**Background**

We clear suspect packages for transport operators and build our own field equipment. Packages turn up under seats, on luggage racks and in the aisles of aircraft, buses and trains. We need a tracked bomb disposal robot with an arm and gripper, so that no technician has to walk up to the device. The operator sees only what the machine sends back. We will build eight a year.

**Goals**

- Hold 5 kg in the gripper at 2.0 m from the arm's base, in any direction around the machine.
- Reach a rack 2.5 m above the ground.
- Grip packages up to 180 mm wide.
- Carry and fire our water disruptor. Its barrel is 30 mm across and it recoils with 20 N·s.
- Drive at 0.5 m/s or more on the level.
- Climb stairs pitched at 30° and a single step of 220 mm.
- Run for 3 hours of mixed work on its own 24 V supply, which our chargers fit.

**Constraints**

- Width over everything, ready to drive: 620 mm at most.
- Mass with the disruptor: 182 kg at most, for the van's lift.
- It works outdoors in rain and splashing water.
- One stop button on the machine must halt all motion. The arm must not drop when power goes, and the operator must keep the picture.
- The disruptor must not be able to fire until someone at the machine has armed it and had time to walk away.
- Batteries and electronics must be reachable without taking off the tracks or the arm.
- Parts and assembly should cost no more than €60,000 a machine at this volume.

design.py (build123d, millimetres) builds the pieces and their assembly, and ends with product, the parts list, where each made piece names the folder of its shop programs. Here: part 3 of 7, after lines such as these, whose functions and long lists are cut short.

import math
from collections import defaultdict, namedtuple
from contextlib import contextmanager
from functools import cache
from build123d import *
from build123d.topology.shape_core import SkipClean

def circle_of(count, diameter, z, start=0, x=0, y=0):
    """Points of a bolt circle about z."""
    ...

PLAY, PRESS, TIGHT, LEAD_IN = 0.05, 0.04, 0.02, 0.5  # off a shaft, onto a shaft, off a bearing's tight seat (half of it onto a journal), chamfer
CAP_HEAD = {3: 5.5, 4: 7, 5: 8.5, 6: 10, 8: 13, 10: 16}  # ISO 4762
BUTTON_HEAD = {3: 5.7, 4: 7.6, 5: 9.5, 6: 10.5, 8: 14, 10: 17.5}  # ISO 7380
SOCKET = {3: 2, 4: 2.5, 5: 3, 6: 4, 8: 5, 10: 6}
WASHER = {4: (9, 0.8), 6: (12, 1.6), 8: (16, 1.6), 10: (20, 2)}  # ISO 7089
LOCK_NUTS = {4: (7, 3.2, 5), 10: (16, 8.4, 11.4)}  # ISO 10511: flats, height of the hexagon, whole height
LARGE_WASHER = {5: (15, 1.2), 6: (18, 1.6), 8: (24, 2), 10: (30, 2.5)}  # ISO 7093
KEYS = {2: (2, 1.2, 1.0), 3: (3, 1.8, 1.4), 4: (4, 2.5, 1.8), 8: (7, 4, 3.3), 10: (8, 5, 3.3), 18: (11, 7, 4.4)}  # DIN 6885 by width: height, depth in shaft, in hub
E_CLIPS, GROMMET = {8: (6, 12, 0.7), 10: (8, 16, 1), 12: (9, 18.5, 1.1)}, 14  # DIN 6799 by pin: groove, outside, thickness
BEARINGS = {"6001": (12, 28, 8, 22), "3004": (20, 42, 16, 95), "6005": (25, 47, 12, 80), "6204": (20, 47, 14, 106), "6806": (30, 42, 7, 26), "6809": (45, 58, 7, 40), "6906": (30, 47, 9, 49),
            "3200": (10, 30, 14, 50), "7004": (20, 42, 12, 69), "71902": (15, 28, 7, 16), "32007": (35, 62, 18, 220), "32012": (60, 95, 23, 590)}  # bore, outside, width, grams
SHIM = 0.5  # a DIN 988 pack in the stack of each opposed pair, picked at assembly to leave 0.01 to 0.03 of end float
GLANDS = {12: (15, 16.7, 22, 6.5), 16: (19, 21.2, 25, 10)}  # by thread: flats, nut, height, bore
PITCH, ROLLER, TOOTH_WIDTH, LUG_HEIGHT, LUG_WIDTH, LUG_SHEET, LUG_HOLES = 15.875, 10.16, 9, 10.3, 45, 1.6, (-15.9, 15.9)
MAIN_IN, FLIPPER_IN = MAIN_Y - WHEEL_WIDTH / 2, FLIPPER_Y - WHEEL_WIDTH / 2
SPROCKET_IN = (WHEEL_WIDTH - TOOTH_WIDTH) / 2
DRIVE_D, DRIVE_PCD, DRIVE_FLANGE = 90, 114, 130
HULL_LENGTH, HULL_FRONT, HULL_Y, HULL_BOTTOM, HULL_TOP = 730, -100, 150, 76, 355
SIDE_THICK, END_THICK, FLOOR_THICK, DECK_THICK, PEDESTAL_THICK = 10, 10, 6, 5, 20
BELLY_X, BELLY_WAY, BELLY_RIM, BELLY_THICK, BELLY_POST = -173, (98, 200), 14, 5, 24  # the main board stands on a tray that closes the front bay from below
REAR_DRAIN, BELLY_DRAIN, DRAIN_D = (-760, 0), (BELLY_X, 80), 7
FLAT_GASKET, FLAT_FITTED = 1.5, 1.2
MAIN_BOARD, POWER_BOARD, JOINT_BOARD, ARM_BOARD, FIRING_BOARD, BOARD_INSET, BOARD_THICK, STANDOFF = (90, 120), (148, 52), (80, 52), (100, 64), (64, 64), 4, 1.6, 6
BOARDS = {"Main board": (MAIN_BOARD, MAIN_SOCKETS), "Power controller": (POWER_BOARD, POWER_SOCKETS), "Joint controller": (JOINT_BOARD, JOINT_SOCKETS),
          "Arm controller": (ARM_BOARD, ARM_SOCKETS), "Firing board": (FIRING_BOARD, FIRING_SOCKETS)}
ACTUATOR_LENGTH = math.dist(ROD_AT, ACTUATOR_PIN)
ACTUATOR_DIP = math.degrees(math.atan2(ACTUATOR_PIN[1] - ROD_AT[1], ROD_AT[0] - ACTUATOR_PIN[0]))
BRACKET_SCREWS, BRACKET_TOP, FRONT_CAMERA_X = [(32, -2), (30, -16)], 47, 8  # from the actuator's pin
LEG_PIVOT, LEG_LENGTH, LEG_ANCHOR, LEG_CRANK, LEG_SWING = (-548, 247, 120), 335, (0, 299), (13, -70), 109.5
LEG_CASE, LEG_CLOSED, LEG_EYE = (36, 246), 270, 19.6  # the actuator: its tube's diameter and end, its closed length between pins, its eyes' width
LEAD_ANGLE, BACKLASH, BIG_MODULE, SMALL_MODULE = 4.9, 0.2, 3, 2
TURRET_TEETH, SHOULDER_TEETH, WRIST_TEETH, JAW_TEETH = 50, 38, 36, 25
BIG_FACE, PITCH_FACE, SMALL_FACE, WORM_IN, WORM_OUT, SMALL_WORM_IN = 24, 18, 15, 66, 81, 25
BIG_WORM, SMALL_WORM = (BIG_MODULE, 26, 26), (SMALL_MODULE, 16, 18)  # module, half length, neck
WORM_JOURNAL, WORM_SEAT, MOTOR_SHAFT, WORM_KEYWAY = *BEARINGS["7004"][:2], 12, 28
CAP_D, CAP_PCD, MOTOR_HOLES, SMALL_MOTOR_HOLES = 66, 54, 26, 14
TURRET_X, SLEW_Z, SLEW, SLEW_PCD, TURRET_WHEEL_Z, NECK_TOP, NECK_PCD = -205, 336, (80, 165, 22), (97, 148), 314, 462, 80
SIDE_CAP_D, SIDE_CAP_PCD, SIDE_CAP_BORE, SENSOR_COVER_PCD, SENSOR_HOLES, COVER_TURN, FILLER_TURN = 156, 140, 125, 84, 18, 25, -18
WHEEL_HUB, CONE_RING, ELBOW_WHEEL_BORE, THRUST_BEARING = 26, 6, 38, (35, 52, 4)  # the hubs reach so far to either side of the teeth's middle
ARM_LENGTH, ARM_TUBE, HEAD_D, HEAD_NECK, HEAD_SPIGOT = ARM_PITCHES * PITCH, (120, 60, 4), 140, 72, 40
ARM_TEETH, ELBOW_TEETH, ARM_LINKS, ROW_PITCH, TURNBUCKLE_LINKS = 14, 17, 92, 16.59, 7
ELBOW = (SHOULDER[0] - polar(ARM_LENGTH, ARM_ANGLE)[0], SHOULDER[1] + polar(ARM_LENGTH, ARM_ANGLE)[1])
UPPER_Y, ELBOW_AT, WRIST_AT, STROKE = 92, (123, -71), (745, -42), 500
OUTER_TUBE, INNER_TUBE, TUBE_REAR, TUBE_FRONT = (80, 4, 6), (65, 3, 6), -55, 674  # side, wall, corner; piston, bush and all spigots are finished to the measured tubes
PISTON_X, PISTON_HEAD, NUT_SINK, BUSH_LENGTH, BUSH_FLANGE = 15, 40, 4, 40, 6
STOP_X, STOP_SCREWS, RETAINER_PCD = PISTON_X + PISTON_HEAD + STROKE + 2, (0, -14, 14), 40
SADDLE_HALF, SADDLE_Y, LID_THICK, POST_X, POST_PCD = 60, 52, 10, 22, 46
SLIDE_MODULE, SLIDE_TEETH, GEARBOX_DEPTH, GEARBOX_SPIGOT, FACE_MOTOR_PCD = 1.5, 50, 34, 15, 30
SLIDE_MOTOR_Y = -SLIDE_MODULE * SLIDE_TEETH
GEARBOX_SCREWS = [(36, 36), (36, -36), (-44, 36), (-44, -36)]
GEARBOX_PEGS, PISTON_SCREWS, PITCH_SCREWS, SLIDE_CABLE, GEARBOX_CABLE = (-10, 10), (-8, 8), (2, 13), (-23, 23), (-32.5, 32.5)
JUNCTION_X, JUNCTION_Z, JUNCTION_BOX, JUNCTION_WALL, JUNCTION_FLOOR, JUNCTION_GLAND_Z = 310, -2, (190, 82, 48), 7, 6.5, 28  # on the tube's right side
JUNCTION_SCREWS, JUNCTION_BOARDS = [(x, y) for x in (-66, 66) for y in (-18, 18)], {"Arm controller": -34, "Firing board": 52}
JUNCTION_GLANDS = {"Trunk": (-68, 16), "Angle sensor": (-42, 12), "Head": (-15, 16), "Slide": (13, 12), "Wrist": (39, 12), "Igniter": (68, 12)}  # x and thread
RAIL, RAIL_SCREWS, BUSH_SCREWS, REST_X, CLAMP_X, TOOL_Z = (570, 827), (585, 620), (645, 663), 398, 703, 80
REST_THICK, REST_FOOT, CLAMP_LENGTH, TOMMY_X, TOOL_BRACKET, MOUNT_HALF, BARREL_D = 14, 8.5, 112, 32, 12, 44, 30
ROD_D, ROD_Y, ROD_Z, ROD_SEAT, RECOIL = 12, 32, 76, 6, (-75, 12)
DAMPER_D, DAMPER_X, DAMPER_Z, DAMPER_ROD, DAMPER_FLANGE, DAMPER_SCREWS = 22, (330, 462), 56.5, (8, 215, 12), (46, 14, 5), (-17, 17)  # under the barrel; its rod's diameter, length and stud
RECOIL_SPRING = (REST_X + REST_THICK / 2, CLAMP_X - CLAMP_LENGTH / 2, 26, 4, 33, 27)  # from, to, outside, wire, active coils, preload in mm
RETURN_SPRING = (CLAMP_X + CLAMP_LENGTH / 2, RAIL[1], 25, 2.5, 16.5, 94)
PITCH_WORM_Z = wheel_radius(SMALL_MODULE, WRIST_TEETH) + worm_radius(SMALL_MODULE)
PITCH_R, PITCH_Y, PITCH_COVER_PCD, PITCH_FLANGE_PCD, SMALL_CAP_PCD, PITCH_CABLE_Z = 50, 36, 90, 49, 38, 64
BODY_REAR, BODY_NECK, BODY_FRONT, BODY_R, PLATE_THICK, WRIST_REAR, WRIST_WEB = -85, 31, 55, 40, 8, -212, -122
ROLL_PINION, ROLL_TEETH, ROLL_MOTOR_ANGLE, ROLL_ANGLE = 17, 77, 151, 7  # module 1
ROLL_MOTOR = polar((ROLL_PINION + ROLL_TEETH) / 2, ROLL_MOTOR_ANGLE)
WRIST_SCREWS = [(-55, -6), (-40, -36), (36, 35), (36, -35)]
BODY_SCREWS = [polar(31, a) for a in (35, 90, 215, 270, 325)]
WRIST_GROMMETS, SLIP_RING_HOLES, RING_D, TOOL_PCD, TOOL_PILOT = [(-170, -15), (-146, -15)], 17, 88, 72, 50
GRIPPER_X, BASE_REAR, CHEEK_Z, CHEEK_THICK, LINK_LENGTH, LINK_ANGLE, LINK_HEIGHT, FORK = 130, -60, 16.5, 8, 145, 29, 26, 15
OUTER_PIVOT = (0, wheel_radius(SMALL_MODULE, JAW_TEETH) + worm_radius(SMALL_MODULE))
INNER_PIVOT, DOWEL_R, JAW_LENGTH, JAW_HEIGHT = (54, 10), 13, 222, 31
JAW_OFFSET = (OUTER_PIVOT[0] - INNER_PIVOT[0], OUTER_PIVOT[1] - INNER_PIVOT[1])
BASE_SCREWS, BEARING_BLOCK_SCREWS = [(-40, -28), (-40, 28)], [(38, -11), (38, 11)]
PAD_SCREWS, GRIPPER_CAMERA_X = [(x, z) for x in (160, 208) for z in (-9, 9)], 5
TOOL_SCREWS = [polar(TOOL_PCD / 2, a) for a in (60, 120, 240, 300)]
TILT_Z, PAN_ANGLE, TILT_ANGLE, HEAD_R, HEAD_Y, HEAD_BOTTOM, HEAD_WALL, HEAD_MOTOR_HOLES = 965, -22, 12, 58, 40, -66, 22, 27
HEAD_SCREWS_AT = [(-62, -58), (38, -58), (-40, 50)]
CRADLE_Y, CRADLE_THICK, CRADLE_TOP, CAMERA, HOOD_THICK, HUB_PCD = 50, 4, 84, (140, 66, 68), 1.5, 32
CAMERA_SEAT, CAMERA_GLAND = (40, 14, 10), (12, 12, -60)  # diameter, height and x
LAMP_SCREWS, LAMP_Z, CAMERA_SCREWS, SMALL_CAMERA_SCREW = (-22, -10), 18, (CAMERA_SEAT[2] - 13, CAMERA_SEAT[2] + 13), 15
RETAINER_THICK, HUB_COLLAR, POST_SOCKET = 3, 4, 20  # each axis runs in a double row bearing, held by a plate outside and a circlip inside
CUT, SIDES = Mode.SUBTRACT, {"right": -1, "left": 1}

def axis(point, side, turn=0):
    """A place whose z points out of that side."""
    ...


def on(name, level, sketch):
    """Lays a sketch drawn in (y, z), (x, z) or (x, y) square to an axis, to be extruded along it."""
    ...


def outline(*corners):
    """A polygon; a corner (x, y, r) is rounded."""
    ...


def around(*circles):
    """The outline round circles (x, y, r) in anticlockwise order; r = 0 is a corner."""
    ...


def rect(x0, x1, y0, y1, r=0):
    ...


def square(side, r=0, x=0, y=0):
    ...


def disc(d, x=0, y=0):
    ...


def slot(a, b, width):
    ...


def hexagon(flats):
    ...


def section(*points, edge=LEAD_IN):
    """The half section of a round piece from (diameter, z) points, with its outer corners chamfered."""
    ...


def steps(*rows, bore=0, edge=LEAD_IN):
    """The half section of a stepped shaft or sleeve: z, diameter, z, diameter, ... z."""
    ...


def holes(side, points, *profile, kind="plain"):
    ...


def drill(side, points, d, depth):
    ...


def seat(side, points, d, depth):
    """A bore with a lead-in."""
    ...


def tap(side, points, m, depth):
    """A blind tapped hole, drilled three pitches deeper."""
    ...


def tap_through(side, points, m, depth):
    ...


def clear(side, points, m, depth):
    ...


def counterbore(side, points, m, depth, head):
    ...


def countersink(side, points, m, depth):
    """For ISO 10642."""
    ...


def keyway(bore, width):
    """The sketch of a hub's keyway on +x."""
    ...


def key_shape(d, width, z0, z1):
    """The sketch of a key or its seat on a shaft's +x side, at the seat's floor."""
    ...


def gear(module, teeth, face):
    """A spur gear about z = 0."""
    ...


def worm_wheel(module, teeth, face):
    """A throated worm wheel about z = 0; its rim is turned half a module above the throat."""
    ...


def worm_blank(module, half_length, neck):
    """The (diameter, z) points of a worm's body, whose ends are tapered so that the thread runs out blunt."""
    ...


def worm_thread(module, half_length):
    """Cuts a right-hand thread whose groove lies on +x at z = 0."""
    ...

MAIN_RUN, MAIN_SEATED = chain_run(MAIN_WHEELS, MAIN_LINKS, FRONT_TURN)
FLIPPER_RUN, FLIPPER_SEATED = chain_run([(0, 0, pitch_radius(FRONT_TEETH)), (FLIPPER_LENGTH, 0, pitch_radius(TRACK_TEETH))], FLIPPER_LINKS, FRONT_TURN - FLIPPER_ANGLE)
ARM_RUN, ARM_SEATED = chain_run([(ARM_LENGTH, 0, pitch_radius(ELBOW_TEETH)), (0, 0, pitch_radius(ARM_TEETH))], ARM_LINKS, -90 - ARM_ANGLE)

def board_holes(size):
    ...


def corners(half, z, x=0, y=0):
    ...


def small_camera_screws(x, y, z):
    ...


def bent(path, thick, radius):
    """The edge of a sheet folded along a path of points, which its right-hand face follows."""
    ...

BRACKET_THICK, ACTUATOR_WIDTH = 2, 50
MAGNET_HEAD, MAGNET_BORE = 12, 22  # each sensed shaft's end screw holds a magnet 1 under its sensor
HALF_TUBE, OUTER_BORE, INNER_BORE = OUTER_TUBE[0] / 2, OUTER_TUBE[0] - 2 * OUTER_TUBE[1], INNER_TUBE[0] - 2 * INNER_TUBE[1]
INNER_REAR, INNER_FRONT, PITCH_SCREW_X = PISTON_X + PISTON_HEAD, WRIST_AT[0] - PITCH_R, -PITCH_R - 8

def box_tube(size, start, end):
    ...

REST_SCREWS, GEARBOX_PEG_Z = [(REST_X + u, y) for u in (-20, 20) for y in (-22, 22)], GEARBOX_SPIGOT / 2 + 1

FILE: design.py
@cache
def make_outer_tube():
    wall = OUTER_TUBE[1]
    with BuildPart() as tube:
        box_tube(OUTER_TUBE, TUBE_REAR, TUBE_FRONT)
        tap_through("+Z", [(x, 0, HALF_TUBE) for x in RAIL_SCREWS + BUSH_SCREWS], 4, wall)
        tap_through("+Z", [(*p, HALF_TUBE) for p in REST_SCREWS], 5, wall)
        tap_through("-Z", [(x, 0, -HALF_TUBE) for x in BUSH_SCREWS] + [(STOP_X, y, -HALF_TUBE) for y in STOP_SCREWS], 4, wall)
        tap_through("-Y", [(JUNCTION_X + x, -HALF_TUBE, JUNCTION_Z + z) for x, z in JUNCTION_SCREWS], 4, wall)
        for side, z in (("+Z", HALF_TUBE), ("-Z", -HALF_TUBE)):
            clear(side, [(TUBE_REAR + GEARBOX_PEG_Z, y, z) for y in GEARBOX_PEGS], 5, wall)
    return tube.part


@cache
def make_inner_tube():
    half, wall = INNER_TUBE[0] / 2, INNER_TUBE[1]
    with BuildPart() as tube:
        box_tube(INNER_TUBE, INNER_REAR, INNER_FRONT)
        for side, y in (("+Y", half), ("-Y", -half)):
            clear(side, [(INNER_REAR + 15, y, z) for z in PISTON_SCREWS] + [(WRIST_AT[0] + PITCH_SCREW_X, y, z) for z in PITCH_SCREWS], 5, wall)
    return tube.part


@cache
def make_slide_bush():
    with BuildPart() as bush:
        extrude(on("Z", -BUSH_LENGTH, square(OUTER_BORE - 0.1, 2.5)), BUSH_LENGTH)
        extrude(square(OUTER_TUBE[0], OUTER_TUBE[2]), BUSH_FLANGE)
        extrude(on("Z", -BUSH_LENGTH, square(INNER_TUBE[0] + 0.3, INNER_TUBE[2])), BUSH_LENGTH + BUSH_FLANGE, mode=CUT)
        for side, y in (("+Y", OUTER_BORE / 2), ("-Y", -OUTER_BORE / 2)):
            drill(side, [(0, y, x - TUBE_FRONT) for x in BUSH_SCREWS], 4.2, 4)
    return bush.part


@cache
def make_piston():
    half = INNER_BORE / 2 - 0.1
    with BuildPart() as piston:
        extrude(square(OUTER_BORE - 0.3, 4), PISTON_HEAD)
        extrude(on("Z", PISTON_HEAD, square(2 * half, 4)), 30)
        drill("-Z", [(0, 0, 0)], 48.5, 14)
        seat("-Z", [(0, 0, 14)], 28, PISTON_HEAD + 16)  # Tr16 flanged nut
        tap("-Z", circle_of(4, 38, 14), 5, 16)
        drill("-Z", [(*SLIDE_CABLE, 0)], 8, PISTON_HEAD + 30)
        for side, x in (("+X", half), ("-X", -half)):
            tap(side, [(x, v, PISTON_HEAD + 15) for v in PISTON_SCREWS], 5, 14)
    return piston.part


def gearbox_outline():
    return outline((44, -44, 8), (44, 44, 8), (SLIDE_MOTOR_Y - 44, 44, 43.9), (SLIDE_MOTOR_Y - 44, -44, 43.9))


@cache
def make_slide_gearbox():
    half, rear, floor = OUTER_BORE / 2 - 0.1, -GEARBOX_DEPTH, -10
    with BuildPart() as box:  # x across the arm, z along it
        extrude(on("Z", rear, gearbox_outline()), GEARBOX_DEPTH)
        extrude(square(2 * half, 3) - square(40, 6.5, -38, 38), GEARBOX_SPIGOT)
        drill("-Z", [(0, 0, rear), (SLIDE_MOTOR_Y, 0, rear)], 81, floor - rear)
        seat("-Z", [(0, 0, floor)], 30, 14)  # 3200
        seat("+Z", [(0, 0, GEARBOX_SPIGOT)], 24, GEARBOX_SPIGOT - floor - 14)
        seat("+Z", [(SLIDE_MOTOR_Y, 0, 0)], 20, -floor)
        countersink("-Z", circle_of(4, FACE_MOTOR_PCD, floor, 45, SLIDE_MOTOR_Y), 4, -floor)
        tap("-Z", circle_of(4, RETAINER_PCD, floor, 45), 5, 10.5)
        tap("-Z", [(*p, rear) for p in GEARBOX_SCREWS], 4, 10)
        drill("-Z", [(*GEARBOX_CABLE, rear)], 7, GEARBOX_DEPTH)
        for side, y in (("+Y", half), ("-Y", -half)):
            tap(side, [(x, y, GEARBOX_PEG_Z) for x in GEARBOX_PEGS], 5, 10)
    return box.part


@cache
def make_stop_sleeve():
    with BuildPart() as sleeve:  # stops the nut while the coiled cord still has room
        revolve(steps(GEARBOX_SPIGOT - 9, 24 + 2 * PRESS, GEARBOX_SPIGOT, 27, PISTON_X + NUT_SINK - TUBE_REAR, bore=17))
    return sleeve.part


@cache
def make_gearbox_cover():
    with BuildPart() as cover:
        extrude(gearbox_outline(), 2)
        clear("+Z", [(*p, 2) for p in GEARBOX_SCREWS], 4, 2)
        drill("+Z", [(*GEARBOX_CABLE, 2)], 7, 2)
    return cover.part


@cache
def make_slide_gear():
    with BuildPart() as wheel:
        add(gear(SLIDE_MODULE, SLIDE_TEETH, 8))
        revolve(steps(0, 17, 14))
        seat("+Z", [(0, 0, 14)], 10, 18)
        extrude(on("Z", -4, keyway(10, 3)), 18, mode=CUT)
    return wheel.part


def junction_outline(inset=0):
    length, width = JUNCTION_BOX[0] / 2 - inset, JUNCTION_BOX[1] / 2 - inset
    return rect(-length, length, -width, width, 6.5)


JUNCTION_LID_SCREWS = [(x, s * (JUNCTION_BOX[1] - JUNCTION_WALL) / 2) for x in (-84, -28, 28, 84) for s in (-1, 1)]


@cache
def make_junction_box():
    length, width, height = JUNCTION_BOX
    with BuildPart() as box:  # its glands face down
        extrude(junction_outline(), height)
        extrude(on("Z", JUNCTION_FLOOR, junction_outline(JUNCTION_WALL)), height, mode=CUT)
        clear("+Z", [(*p, JUNCTION_FLOOR) for p in JUNCTION_SCREWS], 4, JUNCTION_FLOOR)
        tap_through("-Z", [(x + u, v, 0) for name, x in JUNCTION_BOARDS.items() for u, v in board_holes(BOARDS[name][0])], 3, JUNCTION_FLOOR)
        tap("+Z", [(*p, height) for p in JUNCTION_LID_SCREWS], 3, 8)
        for x, m in JUNCTION_GLANDS.values():
            tap_through("-Y", [(x, -width / 2, JUNCTION_GLAND_Z)], m, JUNCTION_WALL)
    return box.part


@cache
def make_junction_gasket():
    with BuildPart() as gasket:
        extrude(junction_outline() - junction_outline(JUNCTION_WALL), FLAT_GASKET)
        clear("+Z", [(*p, FLAT_GASKET) for p in JUNCTION_LID_SCREWS], 3, FLAT_GASKET)
    return gasket.part


@cache
def make_junction_lid():
    with BuildPart() as lid:
        extrude(junction_outline(), 2)
        clear("+Z", [(*p, 2) for p in JUNCTION_LID_SCREWS], 3, 2)
    return lid.part


RAIL_END_SCREWS = [(y, HALF_TUBE + 5) for y in (-9, 9)]


def rod_points(x):
    return [(x, y, ROD_Z) for y in (-ROD_Y, ROD_Y)]


@cache
def make_tool_rail():
    with BuildPart() as rail:
        extrude(rect(*RAIL, -16, 16), 10)
        countersink("+Z", [(x, 0, 10) for x in RAIL_SCREWS + BUSH_SCREWS], 4, 10)
        tap("+X", [(RAIL[1], y, z - HALF_TUBE) for y, z in RAIL_END_SCREWS], 5, 14.5)
    return rail.part


CLAMP_TOP, CLAMP_YOKES = TOOL_Z + 25, (15, 28)


@cache
def make_tool_clamp():
    half, waist, foot, keel = CLAMP_LENGTH / 2, 20, TOOL_Z - 21, HALF_TUBE + 11
    with BuildPart() as clamp:  # a yoke at each end runs on the rods, and the keel takes the damper's rod
        extrude(on("X", -half, outline((-MOUNT_HALF, foot, 3), (-16, foot, 10.5), (-6, keel, 2), (6, keel, 2), (16, foot, 10.5), (MOUNT_HALF, foot, 3),
                                       (MOUNT_HALF, CLAMP_TOP - 8, 3), (waist, CLAMP_TOP, 6), (-waist, CLAMP_TOP, 6), (-MOUNT_HALF, CLAMP_TOP - 8, 3))), CLAMP_LENGTH)
        for y0, y1 in ((-MOUNT_HALF - 10, -waist), (waist, MOUNT_HALF + 10)):
            extrude(on("Z", foot, rect(CLAMP_YOKES[0] - half, half - CLAMP_YOKES[1], y0, y1, 6.5)), CLAMP_TOP - foot, mode=CUT)
        tap("-X", [(-half, 0, DAMPER_Z)], 6, DAMPER_ROD[2] + 2)
        seat("+X", [(half, 0, TOOL_Z)], BARREL_D, CLAMP_LENGTH)
        seat("+X", rod_points(half), 14, CLAMP_LENGTH)
        tap_through("+Z", [(TOMMY_X, 0, CLAMP_TOP)], 10, 12)
    return clamp.part


@cache
def make_tool_rest():
    half, top, foot = REST_THICK / 2, TOOL_Z + 32, HALF_TUBE + REST_FOOT
    with BuildPart() as rest:  # forked, to pass a longer barrel
        extrude(on("X", -half, outline((-MOUNT_HALF, HALF_TUBE), (MOUNT_HALF, HALF_TUBE), (MOUNT_HALF, top, 3), (-MOUNT_HALF, top, 3))), REST_THICK)
        extrude(on("X", -half, slot((0, TOOL_Z), (0, top), BARREL_D + 4)), REST_THICK, mode=CUT)
        extrude(on("Z", HALF_TUBE, rect(-28, 28, -MOUNT_HALF, MOUNT_HALF)), REST_FOOT)
        extrude(on("X", -28, slot((0, DAMPER_Z), (0, top), DAMPER_D + 0.2)), 56, mode=CUT)
        tap_through("+X", [(half, y, DAMPER_Z) for y in DAMPER_SCREWS], 5, REST_THICK)
        seat("+X", rod_points(half), ROD_D, ROD_SEAT)
        clear("+X", rod_points(half), 6, REST_THICK)
        clear("+Z", [(x - REST_X, y, foot) for x, y in REST_SCREWS], 5, REST_FOOT)
    return rest.part


@cache
def make_tool_bracket():
    top = ROD_Z + 18
    with BuildPart() as bracket:  # the nozzle recoils through its notch
        extrude(on("X", 0, outline((-16, HALF_TUBE), (16, HALF_TUBE), (MOUNT_HALF, ROD_Z - 16, 6), (MOUNT_HALF, top, 3), (-MOUNT_HALF, top, 3), (-MOUNT_HALF, ROD_Z - 16, 6))), TOOL_BRACKET)
        extrude(on("X", 0, slot((0, TOOL_Z), (0, top), 41)), TOOL_BRACKET, mode=CUT)
        seat("-X", rod_points(0), ROD_D, ROD_SEAT)
        clear("-X", rod_points(0), 6, TOOL_BRACKET)
        clear("-X", [(0, *p) for p in RAIL_END_SCREWS], 5, TOOL_BRACKET)
    return bracket.part


def coil_spring(start, end, outer, wire, *_):
    with BuildPart() as spring:
        revolve(steps(0, outer, end - start, bore=outer - 2 * wire, edge=0))
    return spring.part


@cache
def make_recoil_spring():
    return coil_spring(*RECOIL_SPRING)


@cache
def make_return_spring():
    return coil_spring(*RETURN_SPRING)


# ======== Wrist
SMALL_WORM_END, SMALL_WORM_KEYWAY = -52, 16


@cache
def make_pitch_housing():
    middle, top, rear = -WRIST_AT[1], -WRIST_AT[1] + INNER_TUBE[0] / 2, -PITCH_R - 30
    with BuildPart() as housing:
        extrude(on("Y", -PITCH_Y, outline((-PITCH_R, -PITCH_R, 3), (PITCH_R, -PITCH_R, PITCH_R), (PITCH_R, top, 3), (-PITCH_R, top))), 2 * PITCH_Y)
        extrude(on("X", rear, square(INNER_BORE - 0.2, 3.5, 0, middle)), 30)
        seat("+Y", [(0, PITCH_Y, 0)], 80, PITCH_Y + 24)
        seat("+Y", [(0, -24, 0)], 47 - TIGHT, 9)  # 6906
        drill("+Y", [(0, -24, 0)], 42, 12)
        extrude(on("X", rear, square(37, 4.5, 0, PITCH_WORM_Z)), 20, mode=CUT)
        extrude(on("Y", -PITCH_Y, slot((rear - 5, PITCH_CABLE_Z), (-25, PITCH_CABLE_Z), 7)), 14, mode=CUT)  # the wrist's cable
        seat("+X", [(PITCH_R, 0, PITCH_WORM_Z)], 28, PITCH_R + SMALL_WORM_IN + 7)  # 71902, twice
        drill("+X", [(PITCH_R, 0, PITCH_WORM_Z)], 23, 2 * PITCH_R + 10)
        tap("-X", [(rear + 20, y, z) for y, z, _ in corners(SMALL_MOTOR_HOLES, 0, 0, PITCH_WORM_Z)], 3, 9)
        tap("+X", [(PITCH_R, y, z) for y, z, _ in circle_of(4, SMALL_CAP_PCD, 0, 45, 0, PITCH_WORM_Z)], 4, 10)
        tap("+Y", [(x, PITCH_Y, z) for x, z, _ in circle_of(6, PITCH_COVER_PCD, 0)], 4, 10)
        for side, y in (("+Y", INNER_BORE / 2 - 0.1), ("-Y", 0.1 - INNER_BORE / 2)):
            tap(side, [(PITCH_SCREW_X, y, middle + z) for z in PITCH_SCREWS], 5, 7)
    return housing.part


PITCH_COVER_TOP = 14


@cache
def make_pitch_cover():
    with BuildPart() as cover:  # a 6906 seat
        revolve(section((47 - TIGHT, -12), (80 - PLAY, -12), (80 - PLAY, 0), (2 * PITCH_R, 0), (2 * PITCH_R, 4), (60, 4), (54, PITCH_COVER_TOP), (MAGNET_BORE, PITCH_COVER_TOP), (MAGNET_BORE, 2),
                        (43, 2), (43, -3), (47 - TIGHT, -3)))
        clear("+Z", circle_of(6, PITCH_COVER_PCD, 4), 4, 4)
        tap_through("+Z", circle_of(2, 2 * SENSOR_HOLES, PITCH_COVER_TOP), 4, PITCH_COVER_TOP - 2)
    return cover.part


PITCH_FLANGE, PITCH_KEY = BODY_R - UPPER_Y, (-20, 20)


@cache
def make_pitch_shaft():
    with BuildPart() as shaft:
        revolve(steps(PITCH_FLANGE - 4, 20 - PLAY, PITCH_FLANGE, 62, PITCH_FLANGE + 7, 35, -33, 30, 33))
        extrude(key_shape(30, 8, *PITCH_KEY), 5, mode=CUT)
        clear("+Z", circle_of(6, PITCH_FLANGE_PCD, PITCH_FLANGE + 7, 30), 6, 7)
        tap("+Z", [(0, 0, 33)], 10, 20)
    return shaft.part


@cache
def make_pitch_wheel():
    with BuildPart() as wheel:
        add(worm_wheel(SMALL_MODULE, WRIST_TEETH, PITCH_FACE))
        revolve(steps(-24, 41, 24))
        for side, z in (("+Z", 24), ("-Z", -24)):
            seat(side, [(0, 0, z)], 30, 24)
        extrude(on("Z", -24, keyway(30, 8)), 48, mode=CUT)
    return wheel.part


@cache
def make_small_worm():
    shoulder, end, neck = SMALL_WORM_IN, SMALL_WORM_IN + 7, SMALL_WORM[2]
    with BuildPart() as worm:
        revolve(section((0, SMALL_WORM_END), (15, SMALL_WORM_END), (15, -shoulder), (neck, -shoulder), *worm_blank(*SMALL_WORM), (neck, shoulder), (15, shoulder), (15, end), (0, end), edge=0.3))
        worm_thread(*SMALL_WORM[:2])
        seat("-Z", [(0, 0, SMALL_WORM_END)], 8, 18)
        extrude(on("Z", SMALL_WORM_END, keyway(8, 3)), SMALL_WORM_KEYWAY, mode=CUT)
    return worm.part


@cache
def make_small_worm_cap():
    reach = SMALL_WORM_IN + 7 + SHIM - PITCH_R
    with BuildPart() as cap:
        revolve(section((23, reach), (28 - PLAY, reach), (28 - PLAY, 0), (47, 0), (47, 4), (0, 4), (0, -4), (23, -4)))
        clear("+Z", circle_of(4, SMALL_CAP_PCD, 4, 45), 4, 4)
    return cap.part


@cache
def make_wrist_body():
    with BuildPart() as body:
        extrude(on("X", BODY_REAR, around((0, 0, BODY_R - 0.5), (BODY_R, -28, 0), (BODY_R, 28, 0))), BODY_NECK - BODY_REAR)
        extrude(on("X", BODY_REAR, disc(42, *ROLL_MOTOR)), BODY_NECK - BODY_REAR, mode=CUT)  # the roll motor lies here
        extrude(on("X", BODY_NECK, disc(2 * BODY_R - 1)), BODY_FRONT - BODY_NECK)
        extrude(on("X", BODY_FRONT - 12, disc(RING_D)), 12)
        holes("+X", [(BODY_FRONT, 0, 0)], (59, 0), (58 - TIGHT, LEAD_IN), (58 - TIGHT, 7), (47, 7), (47, 92), (36, 92), (36, BODY_FRONT - BODY_REAR))  # 6809
        seat("-X", [(BODY_REAR, 0, 0)], 42, 7)  # 6806
        seat("+Y", [(0, BODY_R, 0)], 20, 4.5)
        tap("+Y", [(x, BODY_R, z) for x, z, _ in circle_of(6, PITCH_FLANGE_PCD, 0)], 6, 10.5)
        tap("-X", [(BODY_REAR, *p) for p in BODY_SCREWS], 5, 14)
    return body.part


def wrist_outline():
    return outline((-62, -29, 3), (-46, -45, 3), (38, -45, 3), (46, -37, 3), (46, 37, 3), (38, 45, 3), (-46, 45, 3), (-62, 29, 3))


@cache
def make_gear_plate():
    back = BODY_REAR - PLATE_THICK
    with BuildPart() as plate:
        extrude(on("X", back, wrist_outline()), PLATE_THICK)
        drill("-X", [(back, 0, 0)], 39, PLATE_THICK)
        drill("-X", [(back, *ROLL_MOTOR)], 20, PLATE_THICK)
        countersink("-X", [(back, *p) for p in BODY_SCREWS], 5, PLATE_THICK)
        countersink("-X", [(back, y, z) for y, z, _ in circle_of(4, FACE_MOTOR_PCD, 0, 45, *ROLL_MOTOR)], 4, PLATE_THICK)
        clear("-X", [(back, *p) for p in WRIST_SCREWS], 4, PLATE_THICK)
    return plate.part


@cache
def make_wrist_housing():
    front = BODY_REAR - PLATE_THICK
    with BuildPart() as housing:
        extrude(on("X", WRIST_REAR, wrist_outline()), front - WRIST_REAR)
        drill("+X", [(front, 0, 0)], 82, front - WRIST_WEB - 6)
        drill("+X", [(front, *ROLL_MOTOR)], 24, front - WRIST_WEB - 6)
        extrude(on("X", WRIST_REAR, outline((-50, -28, 8.5), (-30, -28), (-20, -41, 8.5), (22, -41, 8.5), (30, -28), (43, -28, 8.5), (43, 28, 8.5), (30, 28), (22, 41, 8.5), (-40, 41, 8.5), (-50, 28, 8.5))), WRIST_WEB - WRIST_REAR, mode=CUT)
        seat("-X", [(WRIST_WEB, 0, 0)], 22, 6)
        tap_through("-X", [(WRIST_WEB, y, 0) for y in (-SLIP_RING_HOLES, SLIP_RING_HOLES)], 3, 6)
        drill("+Z", [(*p, 45) for p in WRIST_GROMMETS], GROMMET, 6)
        tap("+X", [(front, *p) for p in WRIST_SCREWS], 4, 10)
        tap("-X", [(WRIST_REAR, *p) for p in WRIST_SCREWS], 4, 10)
    return housing.part


WRIST_BOARD_Y = -3.5


@cache
def make_wrist_cover():
    with BuildPart() as cover:
        extrude(on("X", WRIST_REAR - 6, wrist_outline()), 6)
        countersink("-X", [(WRIST_REAR - 6, *p) for p in WRIST_SCREWS], 4, 6)
        tap_through("+X", [(WRIST_REAR, WRIST_BOARD_Y + u, v) for u, v in board_holes(JOINT_BOARD)], 3, 6)
    return cover.part


SPINDLE_REAR, ROLL_GEAR_X, ROLL_KEY, TOOL_FACE = -112, -104, (-107, -87), GRIPPER_X + BASE_REAR
ROLL_KEY_WIDTH = 4  # DIN 6885, a small size for the gear's thin hub


CAMERA_CABLE_X = TOOL_FACE - 6.5


@cache
def make_roll_spindle():
    slim = 30 - 2 * PLAY  # under the hardened gear
    with BuildPart() as spindle:
        revolve(section((0, SPINDLE_REAR), (slim, SPINDLE_REAR), (slim, -110.6), (28.6, -110.6), (28.6, -109), (slim, -109), (slim, BODY_REAR), (30, BODY_REAR + LEAD_IN), (30, BODY_REAR + 7),
                        (34, BODY_REAR + 7), (34, -35), (45, -35), (45, BODY_FRONT), (50, BODY_FRONT), (50, BODY_FRONT + 1), (RING_D, BODY_FRONT + 1), (RING_D, TOOL_FACE), (TOOL_PILOT, TOOL_FACE), (TOOL_PILOT, TOOL_FACE - 10), (38, TOOL_FACE - 10), (38, -31), (0, -31), edge=0.3))
        drill("-Z", [(0, 0, SPINDLE_REAR)], 14, -31 - SPINDLE_REAR)
        extrude(key_shape(30, ROLL_KEY_WIDTH, *ROLL_KEY), 5, mode=CUT)
        tap("+Z", [(*p, TOOL_FACE) for p in TOOL_SCREWS], 6, 8)
        drill("+Y", [(0, RING_D / 2, CAMERA_CABLE_X)], 4, (RING_D - TOOL_PILOT) / 2 + 1)  # the gripper camera's cable
    return spindle.part


@cache
def make_roll_gear():
    hub = BODY_REAR - ROLL_GEAR_X
    with BuildPart() as wheel:
        add(gear(1, ROLL_TEETH, 10))
        revolve(steps(0, 42, hub - 9, 38, hub, edge=0.3))
        seat("-Z", [(0, 0, -5)], 30, hub + 5)
        extrude(on("Z", -5, keyway(30, ROLL_KEY_WIDTH)), hub + 5, mode=CUT)
    return wheel.part


@cache
def make_roll_pinion():
    with BuildPart() as pinion:
        add(gear(1, ROLL_PINION, 12))
        seat("+Z", [(0, 0, 6)], 6, 12)
        extrude(on("Z", -6, keyway(6, 2)), 12, mode=CUT)
    return pinion.part


# ======== Gripper
@cache
def make_gripper_base():
    flange, wide = BASE_REAR + 10, OUTER_PIVOT[1] + 31.5
    with BuildPart() as base:
        extrude(on("Z", -CHEEK_Z, outline((flange, -RING_D / 2 - 4), (-22, -wide, 20), (8, -wide, 1), (8, -OUTER_PIVOT[1]), (-SMALL_WORM_IN, -OUTER_PIVOT[1]), (-SMALL_WORM_IN, OUTER_PIVOT[1]), (8, OUTER_PIVOT[1]),
                                          (8, wide, 1), (-22, wide, 20), (flange, RING_D / 2 + 4))), 2 * CHEEK_Z)
        for y in (-OUTER_PIVOT[1], OUTER_PIVOT[1]):
            extrude(on("Z", -CHEEK_Z, slot((0, y), (10, y), 57)), 2 * CHEEK_Z, mode=CUT)
        extrude(on("X", BASE_REAR, disc(RING_D)), 10)
        extrude(on("X", BASE_REAR - 3, disc(TOOL_PILOT - PLAY) - square(36, 5.5)), 3)
        seat("+X", [(-SMALL_WORM_IN, 0, 0)], 28, 7)  # 71902
        drill("+X", [(-SMALL_WORM_IN, 0, 0)], 23, -SMALL_WORM_IN - BASE_REAR)
        clear("+X", [(flange, *p) for p in TOOL_SCREWS], 6, 10)
        tap("-X", [(BASE_REAR, y, z) for y, z, _ in corners(SMALL_MOTOR_HOLES, 0)], 3, 7)
        for side, z in (("+Z", CHEEK_Z), ("-Z", -CHEEK_Z)):
            tap(side, [(*p, z) for p in BASE_SCREWS], 6, 10)
    return base.part


def pair(point, z):
    return [(point[0], y, z) for y in (-point[1], point[1])]


@cache
def make_gripper_cheek():
    wide = OUTER_PIVOT[1] + 31.5
    with BuildPart() as cheek:
        extrude(outline((BASE_REAR + 10.3, -RING_D / 2 - 4), (-22, -wide, 20), (12, -wide, 12), (80, -20, 10), (80, 20, 10), (12, wide, 12), (-22, wide, 20), (BASE_REAR + 10.3, RING_D / 2 + 4)), CHEEK_THICK)
        seat("+Z", pair(OUTER_PIVOT, CHEEK_THICK), 10, CHEEK_THICK)
        seat("+Z", pair(INNER_PIVOT, CHEEK_THICK), 8, CHEEK_THICK)
        countersink("+Z", [(*p, CHEEK_THICK) for p in BASE_SCREWS], 6, CHEEK_THICK)
        countersink("+Z", [(*p, CHEEK_THICK) for p in BEARING_BLOCK_SCREWS], 4, CHEEK_THICK)
        countersink("-Z", small_camera_screws(GRIPPER_CAMERA_X, 0, 0), 4, CHEEK_THICK)
    return cheek.part


@cache
def make_bearing_block():
    with BuildPart() as block:
        extrude(on("Z", -CHEEK_Z, rect(SMALL_WORM_IN, 43, -17, 17, 1)), 2 * CHEEK_Z)
        seat("-X", [(SMALL_WORM_IN, 0, 0)], 28, 7 + SHIM)  # 71902
        drill("-X", [(SMALL_WORM_IN, 0, 0)], 22, 9)
        for side, z in (("+Z", CHEEK_Z), ("-Z", -CHEEK_Z)):
            tap(side, [(*p, z) for p in BEARING_BLOCK_SCREWS], 4, 10)
    return block.part


@cache
def make_jaw_wheel():
    with BuildPart() as wheel:
        add(worm_wheel(SMALL_MODULE, JAW_TEETH, SMALL_FACE))
        seat("+Z", [(0, 0, SMALL_FACE / 2)], 10, SMALL_FACE)
        seat("+Z", circle_of(2, 2 * DOWEL_R, SMALL_FACE / 2, 90), 5, SMALL_FACE)
    return wheel.part


def link(hub, pin):
    top = CHEEK_Z - 0.15
    with BuildPart() as bar:
        extrude(on("Z", -LINK_HEIGHT / 2, slot((0, 0), (LINK_LENGTH, 0), 16)), LINK_HEIGHT)
        extrude(on("Z", -top, around((0, 0, hub), (3 * hub - 10, 0, 8)) if hub > 8 else disc(2 * hub)), 2 * top)
        extrude(on("Y", -20, rect(LINK_LENGTH - 62, LINK_LENGTH + 20, -FORK / 2, FORK / 2, 6.5)), 40, mode=CUT)
        seat("+Z", [(0, 0, top)], pin, 2 * top)
        seat("+Z", [(LINK_LENGTH, 0, LINK_HEIGHT / 2)], 8, LINK_HEIGHT)
        if hub > 8:
            extrude(on("Y", -20, rect(-30, 62, -SMALL_FACE / 2 - 0.05, SMALL_FACE / 2 + 0.05, 6.5)), 40, mode=CUT)
            seat("+Z", circle_of(2, 2 * DOWEL_R, top, 90), 5, 2 * top)
    return bar.part


@cache
def make_outer_link():
    return link(18.5, 10)


@cache
def make_inner_link():
    return link(8, 8)


JAW_BACK, JAW_FACE = 12, 6 - INNER_PIVOT[1]


@cache
def make_jaw():
    tongue = FORK / 2 - 0.15
    with BuildPart() as jaw:  # from the inner link's pin
        extrude(on("Z", -tongue, around((0, 0, 8), (40, JAW_FACE + 1, 1), (40, JAW_BACK - 1, 1), (*JAW_OFFSET, 9))), 2 * tongue)
        extrude(on("Y", JAW_FACE, outline((12, -tongue), (36, -JAW_HEIGHT / 2), (JAW_LENGTH, -JAW_HEIGHT / 2), (JAW_LENGTH, JAW_HEIGHT / 2), (36, JAW_HEIGHT / 2), (12, tongue))), JAW_BACK - JAW_FACE)
        for x0, x1 in ((44, 92), (96, 148)):
            extrude(on("Y", JAW_BACK - 11, rect(x0, x1, -11, 11, 4.5)), 11, mode=CUT)
        seat("+Z", [(0, 0, tongue), (*JAW_OFFSET, tongue)], 8, 2 * tongue)
        clear("+Y", [(x, JAW_BACK, z) for x, z in PAD_SCREWS], 4, JAW_BACK - JAW_FACE)
        tap("+X", [(JAW_LENGTH, (JAW_BACK + JAW_FACE) / 2, z) for z in (-9, 9)], 4, 7.5)
    return jaw.part


def pad_outline():
    return rect(150, JAW_LENGTH, -JAW_HEIGHT / 2, JAW_HEIGHT / 2, 2)


@cache
def make_jaw_pad():
    with BuildPart() as pad:
        extrude(on("Y", JAW_FACE - 4, pad_outline()), 4)
        tap_through("+Y", [(x, JAW_FACE, z) for x, z in PAD_SCREWS], 4, 4)
    return pad.part


@cache
def make_jaw_rubber():
    with BuildPart() as rubber:
        extrude(on("Y", JAW_FACE - 6, pad_outline()), 2)
    return rubber.part


@cache
def make_jaw_tip():
    with BuildPart() as tip:
        extrude(on("X", JAW_LENGTH, rect(JAW_FACE - 4, JAW_BACK, -JAW_HEIGHT / 2, JAW_HEIGHT / 2, 1.5)), 4)
        countersink("+X", [(JAW_LENGTH + 4, (JAW_BACK + JAW_FACE) / 2, z) for z in (-9, 9)], 4, 4)
    return tip.part


@cache
def make_camera_foot():
    with BuildPart() as foot:
        extrude(rect(-22, 22, -14, 14, 4), 10)
        clear("+Z", small_camera_screws(0, 0, 10), 4, 10)
    return foot.part


# ======== Camera head
POST_HEIGHT = TILT_Z + HEAD_BOTTOM - (ELBOW[1] - ELBOW_AT[1] + HALF_TUBE + LID_THICK)


HUB_END, HUB_KEYWAY = BEARINGS["3004"][2] + 3, 11
POST_TOP = POST_HEIGHT - HUB_COLLAR
POST_SCREW_Z = POST_TOP - POST_SOCKET / 2


def head_hub(*foot):
    """A 3004 journal from z = 0, with a circlip's groove and the keyed bore for a head motor's shaft."""
    journal, width = 20 + TIGHT / 2, BEARINGS["3004"][2]
    revolve(steps(*foot, -HUB_COLLAR, 26, 0, journal, width, 19, width + 1.3, journal, HUB_END, edge=0.4))
    seat("+Z", [(0, 0, HUB_END)], 8, 15)
    extrude(on("Z", HUB_END - HUB_KEYWAY, keyway(8, 3)), HUB_KEYWAY, mode=CUT)


@cache
def make_camera_post():
    with BuildPart() as post:  # the head plugs in, and one screw holds it
        revolve(steps(0, 58, 8, 32, POST_TOP))
        clear("+Z", circle_of(4, POST_PCD, 8, 45), 5, 8)
        seat("+Z", [(0, 0, POST_TOP)], 20, POST_SOCKET + 1)
        counterbore("+X", [(16, 0, POST_SCREW_Z)], 5, 8, 1.5)
    return post.part


@cache
def make_pan_hub():
    with BuildPart() as hub:
        head_hub(-HUB_COLLAR - POST_SOCKET, 20 - PLAY)
        tap_through("+X", [(10, 0, POST_SCREW_Z - POST_HEIGHT)], 5, 20)
    return hub.part


@cache
def make_bearing_retainer():
    with BuildPart() as plate:
        extrude(disc(66), RETAINER_THICK)
        drill("+Z", [(0, 0, RETAINER_THICK)], 36, RETAINER_THICK)
        countersink("+Z", circle_of(2, 2 * HEAD_MOTOR_HOLES, RETAINER_THICK), 4, RETAINER_THICK)
    return plate.part


def head_outline():
    return outline((-72, HEAD_BOTTOM, 3), (HEAD_R - 8, HEAD_BOTTOM, 6), (HEAD_R, -30, 20), (HEAD_R, HEAD_R, 45), (-48, HEAD_R, 4), (-72, 28, 4))


HEAD_CABLE_Y = -28  # beside the cradle, which passes here when the camera looks up
HEAD_GROMMETS = {8: (-72, HEAD_CABLE_Y, -22), 5: (-72, HEAD_CABLE_Y, 10)}  # by the cable's diameter


@cache
def make_head_housing():
    inside, floor = HEAD_Y - HEAD_WALL, HEAD_BOTTOM + HEAD_WALL
    with BuildPart() as housing:
        extrude(on("Y", -HEAD_Y, head_outline()), 2 * HEAD_Y)
        extrude(on("Y", -HEAD_Y, outline((-68, floor, 8.5), (49, floor, 8.5), (53, -28, 8.5), (53, 53, 40), (-24, 53, 8.5), (-36, 42), (-52, 40, 8.5), (-68, 24, 8.5))), HEAD_Y + inside, mode=CUT)
        for side, (x, y, z) in (("-Z", (0, 0, HEAD_BOTTOM)), ("+Y", (0, HEAD_Y, 0))):
            seat(side, [(x, y, z)], 42 - TIGHT, BEARINGS["3004"][2])
            drill(side, [(x, y, z)], 36, HEAD_WALL)
            clear(side, [(u, y, z) for u in (-HEAD_MOTOR_HOLES, HEAD_MOTOR_HOLES)], 4, HEAD_WALL)
        tap("-Y", [(x, -HEAD_Y, z) for x, z in HEAD_SCREWS_AT], 4, 10)
        drill("-X", list(HEAD_GROMMETS.values()), GROMMET, 8)
    return housing.part


@cache
def make_head_cover():
    with BuildPart() as cover:
        extrude(on("Y", -HEAD_Y - 4, head_outline()), 4)
        countersink("-Y", [(x, -HEAD_Y - 4, z) for x, z in HEAD_SCREWS_AT], 4, 4)
    return cover.part


@cache
def make_tilt_hub():
    reach = CRADLE_Y - HEAD_Y
    with BuildPart() as hub:
        head_hub(-reach, 40)
        tap_through("-Z", circle_of(4, HUB_PCD, -reach, 45), 4, reach - HUB_COLLAR)
    return hub.part


CRADLE_PATH = [(-CAMERA_SEAT[0] / 2, CRADLE_TOP - CRADLE_THICK), (CRADLE_Y, CRADLE_TOP - CRADLE_THICK), (CRADLE_Y, -22)]

@cache
def make_camera_cradle():
    with BuildPart() as cradle:
        extrude(on("X", -30, bent(CRADLE_PATH, CRADLE_THICK, CRADLE_THICK + 1)), 60)
        clear("+Z", [(x, 0, CRADLE_TOP) for x in CAMERA_SCREWS], 5, CRADLE_THICK)
        clear("+Y", [(x, CRADLE_Y + CRADLE_THICK, z) for x, z, _ in circle_of(4, HUB_PCD, 0, 45)], 4, CRADLE_THICK)
    return cradle.part


@cache
def make_camera_seat():
    d, height, middle = CAMERA_SEAT
    with BuildPart() as seat_block:
        revolve(steps(0, d, height))
        clear("+Z", [(x - middle, 0, height) for x in CAMERA_SCREWS], 5, height)
    return seat_block.part


HOOD_CORNER = 16
HOOD_PATH = [(-CAMERA[1] / 2, 4), (-CAMERA[1] / 2, CAMERA[2] - HOOD_CORNER), (HOOD_CORNER - CAMERA[1] / 2, CAMERA[2]), (CAMERA[1] / 2 - HOOD_CORNER, CAMERA[2]), (CAMERA[1] / 2, CAMERA[2] - HOOD_CORNER), (CAMERA[1] / 2, 4)]


@cache
def make_camera_hood():
    rear, front = 22 - CAMERA[0] / 2, CAMERA[0] / 2
    with BuildPart() as hood:
        extrude(on("X", rear, bent(HOOD_PATH, HOOD_THICK, 2)), front + 30 - rear)
        extrude(on("Y", -50, outline((front, 0), (front + 40, 0), (front + 40, 48), (front + 30, 48))), 100, mode=CUT)  # the visor's slant
        clear("+Y", [(x, 50, LAMP_Z) for x in LAMP_SCREWS], 4, 100)
    return hood.part


# ======== Standard parts
def turned(*rows, bore=0, edge=0):
    with BuildPart() as part:
        revolve(steps(*rows, bore=bore, edge=edge))
    return part.part


@cache
def make_screw(kind, m, length):
    shank = [(0, -length), (m / 2, -length)]
    head, top = {"Cap": ([(m / 2, 0), (CAP_HEAD[m] / 2, 0), (CAP_HEAD[m] / 2, m)], m), "Button": ([(m / 2, 0), (BUTTON_HEAD[m] / 2, 0), (BUTTON_HEAD[m] / 2, 0.55 * m, 0.48 * m)], 0.55 * m),
                 "Sunk": ([(m / 2, -0.62 * m), (1.12 * m, 0)], 0), "Set": ([(m / 2, 0)], 0)}[kind]
    with BuildPart() as screw:
        revolve(on("Y", 0, outline(*shank, *head, (0, top))))
        extrude(on("Z", top - 0.4 * m, hexagon(SOCKET[m] * (0.75 if kind == "Set" else 1))), 0.4 * m, mode=CUT)
    return screw.part


def hexagon_screw(m, length, flats, head):
    with BuildPart() as screw:
        revolve(steps(-length, m, 0, edge=0))
        extrude(hexagon(flats), head)
    return screw.part


@cache
def make_jack_screw():
    return hexagon_screw(6, 55, 10, 4)  # ISO 4017


@cache
def make_magnet_screw():
    return hexagon_screw(10, 20, 17, MAGNET_HEAD)


@cache
def make_lock_nut(m):
    flats, wrench, height = LOCK_NUTS[m]
    with BuildPart() as nut:
        extrude(hexagon(flats), wrench)
        revolve(steps(wrench, 0.875 * flats, height))
        drill("-Z", [(0, 0, 0)], m, height)
    return nut.part


@cache
def make_washer(m):
    return turned(0, *WASHER[m], bore=m + {4: 0.3, 10: 0.5}.get(m, 0.4))


@cache
def make_large_washer(m):
    return turned(0, *LARGE_WASHER[m], bore=1.05 * m)


@cache
def make_shim(bore, outside):
    return turned(0, outside - 0.1, SHIM, bore=bore)  # DIN 988


@cache
def make_ring(size, inner):
    """One of a rolling bearing's rings."""
    bore, outside, width, grams = BEARINGS[size]
    split, shield = bore + 0.32 * (outside - bore), outside - 0.3 * (outside - bore)
    with BuildPart() as ring:
        revolve(steps(0, split, width, bore=bore, edge=0) if inner else
                section((split, 0.3), (shield, 0.3), (shield, 0), (outside, 0), (outside, width), (shield, width), (shield, width - 0.3), (split, width - 0.3), edge=0))
    return ring.part


@cache
def make_slewing_ring(inner):
    bore, outside, width = SLEW
    split = (bore + outside) / 2 + 0.5
    with BuildPart() as ring:
        revolve(steps(0, split, width, bore=bore, edge=0) if inner else steps(0, outside, width, bore=split, edge=0))
        clear("+Z", circle_of(10, SLEW_PCD[not inner], width), 5, width)
    return ring.part


@cache
def make_lip_seal(bore, outside, width=10):
    with BuildPart() as seal:
        revolve(section((bore, width - 4), (bore + 6, width - 2), (outside - 5, width - 2), (outside - 5, 0), (outside, 0), (outside, width), (bore, width), edge=0))
    return seal.part


@cache
def make_bush(bore, outside, length, flange, rim):
    """A flanged plain bearing, its flange on z = 0."""
    return turned(flange - length, outside, 0, rim, flange, bore=bore)


@cache
def make_wrapped_bush(bore, outside, length):
    return turned(0, outside, length, bore=bore)


@cache
def make_thrust_bearing(turning):
    """The needle cage on its fixed washer, or the washer that turns."""
    bore, outside, width = THRUST_BEARING
    return turned(width - 1, outside, width, bore=bore + PLAY) if turning else turned(0, outside, width - 1, bore=bore + PLAY)


@cache
def make_key(width, length):
    with BuildPart() as key:  # DIN 6885 A
        extrude(on("X", 0, slot((0, width / 2), (0, length - width / 2), width)), KEYS[width][0])
    return key.part


@cache
def make_circlip(groove, thick, wide):
    with BuildPart() as clip:  # DIN 471
        extrude(disc(groove + 1.6 * wide, 0, 0.2 * wide) - disc(groove) - rect(-2, 2, -groove, 0), thick)
    return clip.part


@cache
def make_pin(d, grip):
    """A headed pin with the groove for an E-clip."""
    groove, outside, thick = E_CLIPS[d]
    return turned(-grip - thick - 2, d - PLAY, -grip - thick - 0.05, groove, -grip, d - PLAY, 0, d + 4, 2.5)


@cache
def make_e_clip(d):
    groove, outside, thick = E_CLIPS[d]
    with BuildPart() as clip:  # DIN 6799
        extrude(disc(outside) - disc(groove) - rect(-outside, 0, -0.42 * groove, 0.42 * groove), thick)
    return clip.part


@cache
def make_dowel(d, length):
    return turned(0, d, length, edge=LEAD_IN)


@cache
def make_shoulder_screw():
    with BuildPart() as screw:
        revolve(steps(-9.5, 10, 0, 12 - PLAY, 12, 18, 18))
        extrude(on("Z", 14, hexagon(6)), 4, mode=CUT)
    return screw.part


@cache
def make_standoff(height):
    return turned(0, 6, height, bore=3.2)


@cache
def make_grommet(bore):
    return turned(-4, GROMMET, 0, GROMMET + 4, 2, bore=bore, edge=LEAD_IN)


@cache
def make_gland(m):
    flats, nut, height, bore = GLANDS[m]
    neck = round(0.8 * flats, 1)
    with BuildPart() as gland:
        revolve(section((bore, -8), (m, -8), (m, 0), (neck, 0), (neck, 5.5), (nut, 5.5), (nut, height - 5), (neck, height), (bore, height), edge=0))
        extrude(hexagon(flats) - disc(bore), 3.5)
    return gland.part


@cache
def make_blanking_plug():
    with BuildPart() as plug:
        revolve(steps(-6, 16, 0, 20, 3, edge=0))
        extrude(on("Z", -1, hexagon(8)), 4, mode=CUT)
    return plug.part


@cache
def make_small_grommet():
    return turned(-DECK_THICK, 7, 0, 10, 1.5, bore=5.2, edge=0.3)


@cache
def make_drain_valve():
    return turned(-BELLY_THICK, DRAIN_D, 0, 11, 1.5, 6, 4, bore=3, edge=0.3)


def chain(run, lugs=False, rows=(0,), gap=()):
    """ISO 606 10B, without the links of a gap."""
    plate, pins = slot((-PITCH / 2, 0), (PITCH / 2, 0), 14.7), ((-PITCH / 2, 0), (PITCH / 2, 0))
    with BuildPart() as inner:
        for z in (-6.5, 4.83):
            extrude(on("Z", z, plate), 1.67)
        with Locations(*pins):
            Cylinder(ROLLER / 2, 9.66)
    with BuildPart() as outer:
        for z in [row + z for row in rows for z in (-8.3, 6.7)]:
            extrude(on("Z", z, plate), 1.6)
        with Locations(*pins):
            Cylinder(2.54, 13.4 + rows[-1] - rows[0])
        if lugs:
            extrude(on("X", -7, rect(-LUG_HEIGHT, -7, -8.3, 8.3) + rect(-LUG_HEIGHT, LUG_SHEET - LUG_HEIGHT, -LUG_WIDTH / 2, LUG_WIDTH / 2) - rect(LUG_SHEET - LUG_HEIGHT, 0, -6.7, 6.7)), 14)
            drill("-Y", [(0, -LUG_HEIGHT, z) for z in LUG_HOLES], 5.3, LUG_SHEET)
    links = [outer.part.solid().moved(place) for k, place in enumerate(run) if k % 2 and k not in gap]
    return links + [inner.part.solid().moved(place * Pos(0, 0, row)) for k, place in enumerate(run) if not k % 2 and k not in gap for row in rows]


def linked(first, *others):
    with SkipClean():
        return Part([first.fuse(*others)])


@cache
def make_main_chain():
    return linked(*chain(MAIN_RUN, True))


@cache
def make_flipper_chain():
    return linked(*chain(FLIPPER_RUN, True))


@cache
def make_arm_chain():
    middle = min(range(1, ARM_LINKS, 2), key=lambda k: math.dist(tuple(ARM_RUN[k].position), (ARM_LENGTH / 2, 40, 0)))
    half = TURNBUCKLE_LINKS * PITCH / 2
    with BuildPart() as turnbuckle:  # M12 right and left, with lock nuts; it takes up 30
        extrude(on("X", -22, Rot(0, 0, 90) * hexagon(19)), 44)
        barrel((0, 12 - half), (12, 12 - half), (12, half - 12), (0, half - 12))
        for x in (-29, 23):
            extrude(on("X", x, Rot(0, 0, 90) * hexagon(19)), 6)
        for x in (-half - 4, half - 16):
            extrude(on("Z", -16.6, rect(x, x + 20, -7, 7)), 33.2)
    gap = range(middle - TURNBUCKLE_LINKS // 2, middle + TURNBUCKLE_LINKS // 2 + 1)
    return linked(*chain(ARM_RUN, rows=(-ROW_PITCH / 2, ROW_PITCH / 2), gap=gap), turnbuckle.part.solid().moved(ARM_RUN[middle]))


# ======== Bought drives: the mounting face is z = 0 and the shaft points along +z
def keyed_shaft(d, key, key_from, key_to, *rows):
    with BuildPart() as shaft:
        revolve(steps(*rows, edge=0.3))
        extrude(key_shape(d, key, key_from, key_to), KEYS[key][0])
    return shaft.part


DRIVE_HUB_Z = MAIN_IN + SPROCKET_IN - HULL_Y


@cache
def make_track_motor():
    with BuildPart() as motor:
        revolve(section((0, -135), (DRIVE_D, -135), (DRIVE_D, 0), (DRIVE_FLANGE, 0), (DRIVE_FLANGE, 10), (30.1, 10), (30.1, -20), (0, -20)))
        clear("+Z", circle_of(4, DRIVE_PCD, 10, 45), 8, 10)
    return motor.part


@cache
def make_track_motor_shaft():
    with BuildPart() as shaft:
        add(keyed_shaft(25, 8, DRIVE_HUB_Z - 17, DRIVE_HUB_Z + 15, -20, 30, DRIVE_HUB_Z - 20, 25, DRIVE_HUB_Z + 18))
        tap("+Z", [(0, 0, DRIVE_HUB_Z + 18)], 10, 20)
    return shaft.part


def motor_flange():
    revolve(section((35, 0), (35, 3), (WORM_SEAT - PLAY, 3), (WORM_SEAT - PLAY, 0), edge=0.4))
    extrude(on("Z", -8, square(66, 5)), 8)
    clear("+Z", corners(MOTOR_HOLES, 0), 5, 8)
    drill("+Z", [(0, 0, 0)], MOTOR_SHAFT + 0.1, 10)


@cache
def make_gearmotor():
    with BuildPart() as motor:
        revolve(section((0, -190), (56, -190), (56, -160), (60, -160), (60, -70), (58, -70), (58, -52), (60, -52), (60, 0), (0, 0)))
        motor_flange()
    return motor.part


@cache
def make_turret_gearmotor():
    with BuildPart() as motor:  # lies across the hull, ahead of the batteries
        revolve(steps(-62, 58, 0))
        add(turned(0, 42, 36, 60, 166, 56, 196, edge=LEAD_IN).moved(axis((0, 0, -33), "-X")))
        motor_flange()
    return motor.part


@cache
def make_gearmotor_adapter():
    return turned(-70, 62, -52, bore=58, edge=LEAD_IN)


@cache
def make_gearmotor_shaft():
    return keyed_shaft(MOTOR_SHAFT, 4, 5, 30, -10, MOTOR_SHAFT, 34)


@cache
def make_small_gearmotor():
    with BuildPart() as motor:
        revolve(section((0, -95), (32, -95), (32, 0), (23 - PLAY, 0), (23 - PLAY, 2), (8.1, 2), (8.1, -8), (0, -8)))
        extrude(on("Z", -4, square(34, 4.5) - disc(20)), 4)
        clear("+Z", corners(SMALL_MOTOR_HOLES, 0), 3, 4)
    return motor.part


@cache
def make_small_gearmotor_shaft():
    return keyed_shaft(8, 3, 9, 23, -8, 8, 24)


FACE_MOTOR_HOLES = circle_of(4, FACE_MOTOR_PCD, 0, 45)


@cache
def make_face_motor():
    with BuildPart() as motor:
        revolve(section((0, -115), (41, -115), (41, -42), (40, -41), (41, -40), (41, 0), (20 - PLAY, 0), (20 - PLAY, 3), (14.1, 3), (14.1, -8), (0, -8), edge=1))
        tap("+Z", FACE_MOTOR_HOLES, 4, 10)
    return motor.part


@cache
def make_slide_motor_shaft():
    with BuildPart() as shaft:
        add(keyed_shaft(10, 3, 12, 26, -8, 14, 10, 10, 28))
        tap("+Z", [(0, 0, 28)], 5, 10.5)
    return shaft.part


@cache
def make_roll_motor_shaft():
    return keyed_shaft(6, 2, 14, 24, -8, 14, 3, 9, 13, 6, 25)


@cache
def make_head_motor():
    with BuildPart() as motor:
        extrude(on("Z", -24, rect(-34, 34, -17, 17, 4)), 24)
        extrude(on("X", -62, disc(23, 4, -12)), 28)
        drill("+Z", [(0, 0, 0)], 8.1, 8)
        tap("+Z", circle_of(2, 2 * HEAD_MOTOR_HOLES, 0), 4, 12)
    return motor.part


@cache
def make_head_motor_shaft():
    return keyed_shaft(8, 3, 5, 13, -8, 8, 17)


LEAD_SCREW_KEY = (-26, -12)


@cache
def make_lead_screw():
    with BuildPart() as screw:  # Tr16 x 4
        revolve(steps(-28, 10, 4, 16, STROKE + 65 - TUBE_REAR))
        extrude(key_shape(10, 3, *LEAD_SCREW_KEY), 3, mode=CUT)
        tap("-Z", [(0, 0, -28)], 5, 10.5)
    return screw.part


@cache
def make_lead_screw_nut():
    with BuildPart() as nut:
        revolve(steps(NUT_SINK, 48, 14, 28 - PLAY, 48, bore=16.05))
        clear("+Z", circle_of(4, 38, 14), 5, 10)
    return nut.part


def eye(x, width, outside, bore):
    """A pivot eye across y, on a shank that ends at x."""
    extrude(on("Y", -width / 2, slot((x[0], 0), (x[1], 0), outside)), width)
    drill("+Y", [(x[0], width / 2, 0)], bore, width)


def barrel(*rows):
    add(Solid.revolve(section(*rows), 360, Axis.Z).moved(axis((0, 0, 0), "+X")))


def on_actuator(x, z):
    """A point of the camera bracket, in the actuator's own frame."""
    return tuple(Vector(x, z).rotate(Axis.Z, ACTUATOR_DIP))[:2]


@cache
def make_flipper_actuator():
    with BuildPart() as case:
        extrude(on("Y", -ACTUATOR_WIDTH / 2, outline((24, -14, 2), (42, -14), (42, -32, 2), (152, -32), (152, 62), (42, 62, 2), (42, 50), (24, 50, 2))), ACTUATOR_WIDTH)
        eye((0, 20), 20, 24, 12)
        drill("+X", [(152, 0, 0)], 28.1, 117)
        for side, y in (("+Y", ACTUATOR_WIDTH / 2), ("-Y", -ACTUATOR_WIDTH / 2)):
            tap(side, [(u, y, v) for u, v in (on_actuator(*p) for p in BRACKET_SCREWS)], 5, 9.5)
    return case.part


@cache
def make_flipper_actuator_head():
    with BuildPart() as head:
        extrude(on("Y", -ACTUATOR_WIDTH / 2, outline((152, -32), (202, -32, 2), (202, 62, 2), (152, 62))), ACTUATOR_WIDTH)
        barrel((0, 202), (36, 202), (36, 240), (0, 240))
        extrude(on("Y", -ACTUATOR_WIDTH / 2 - 1, rect(160, 194, -15, 55, 2)), 1)  # its rating plate
        drill("+X", [(240, 0, 0)], 28.1, 88)
    return head.part


@cache
def make_flipper_actuator_rod():
    with BuildPart() as rod:
        barrel((0, ACTUATOR_LENGTH - 222), (28, ACTUATOR_LENGTH - 222), (28, ACTUATOR_LENGTH - 24), (0, ACTUATOR_LENGTH - 24))
        eye((ACTUATOR_LENGTH, ACTUATOR_LENGTH - 20), 20, 19.5, 12)
    return rod.part


LEG_ACTUATOR = math.dist(LEG_CRANK, LEG_ANCHOR)


@cache
def make_stabiliser_actuator():
    d, end = LEG_CASE
    with BuildPart() as case:  # motor, gearbox and thrust bearing take its first 125
        barrel((0, 14), (d, 14), (d, end), (20.1, end), (20.1, 125), (0, 125))
        eye((0, 10), LEG_EYE, 22, 12)
    return case.part
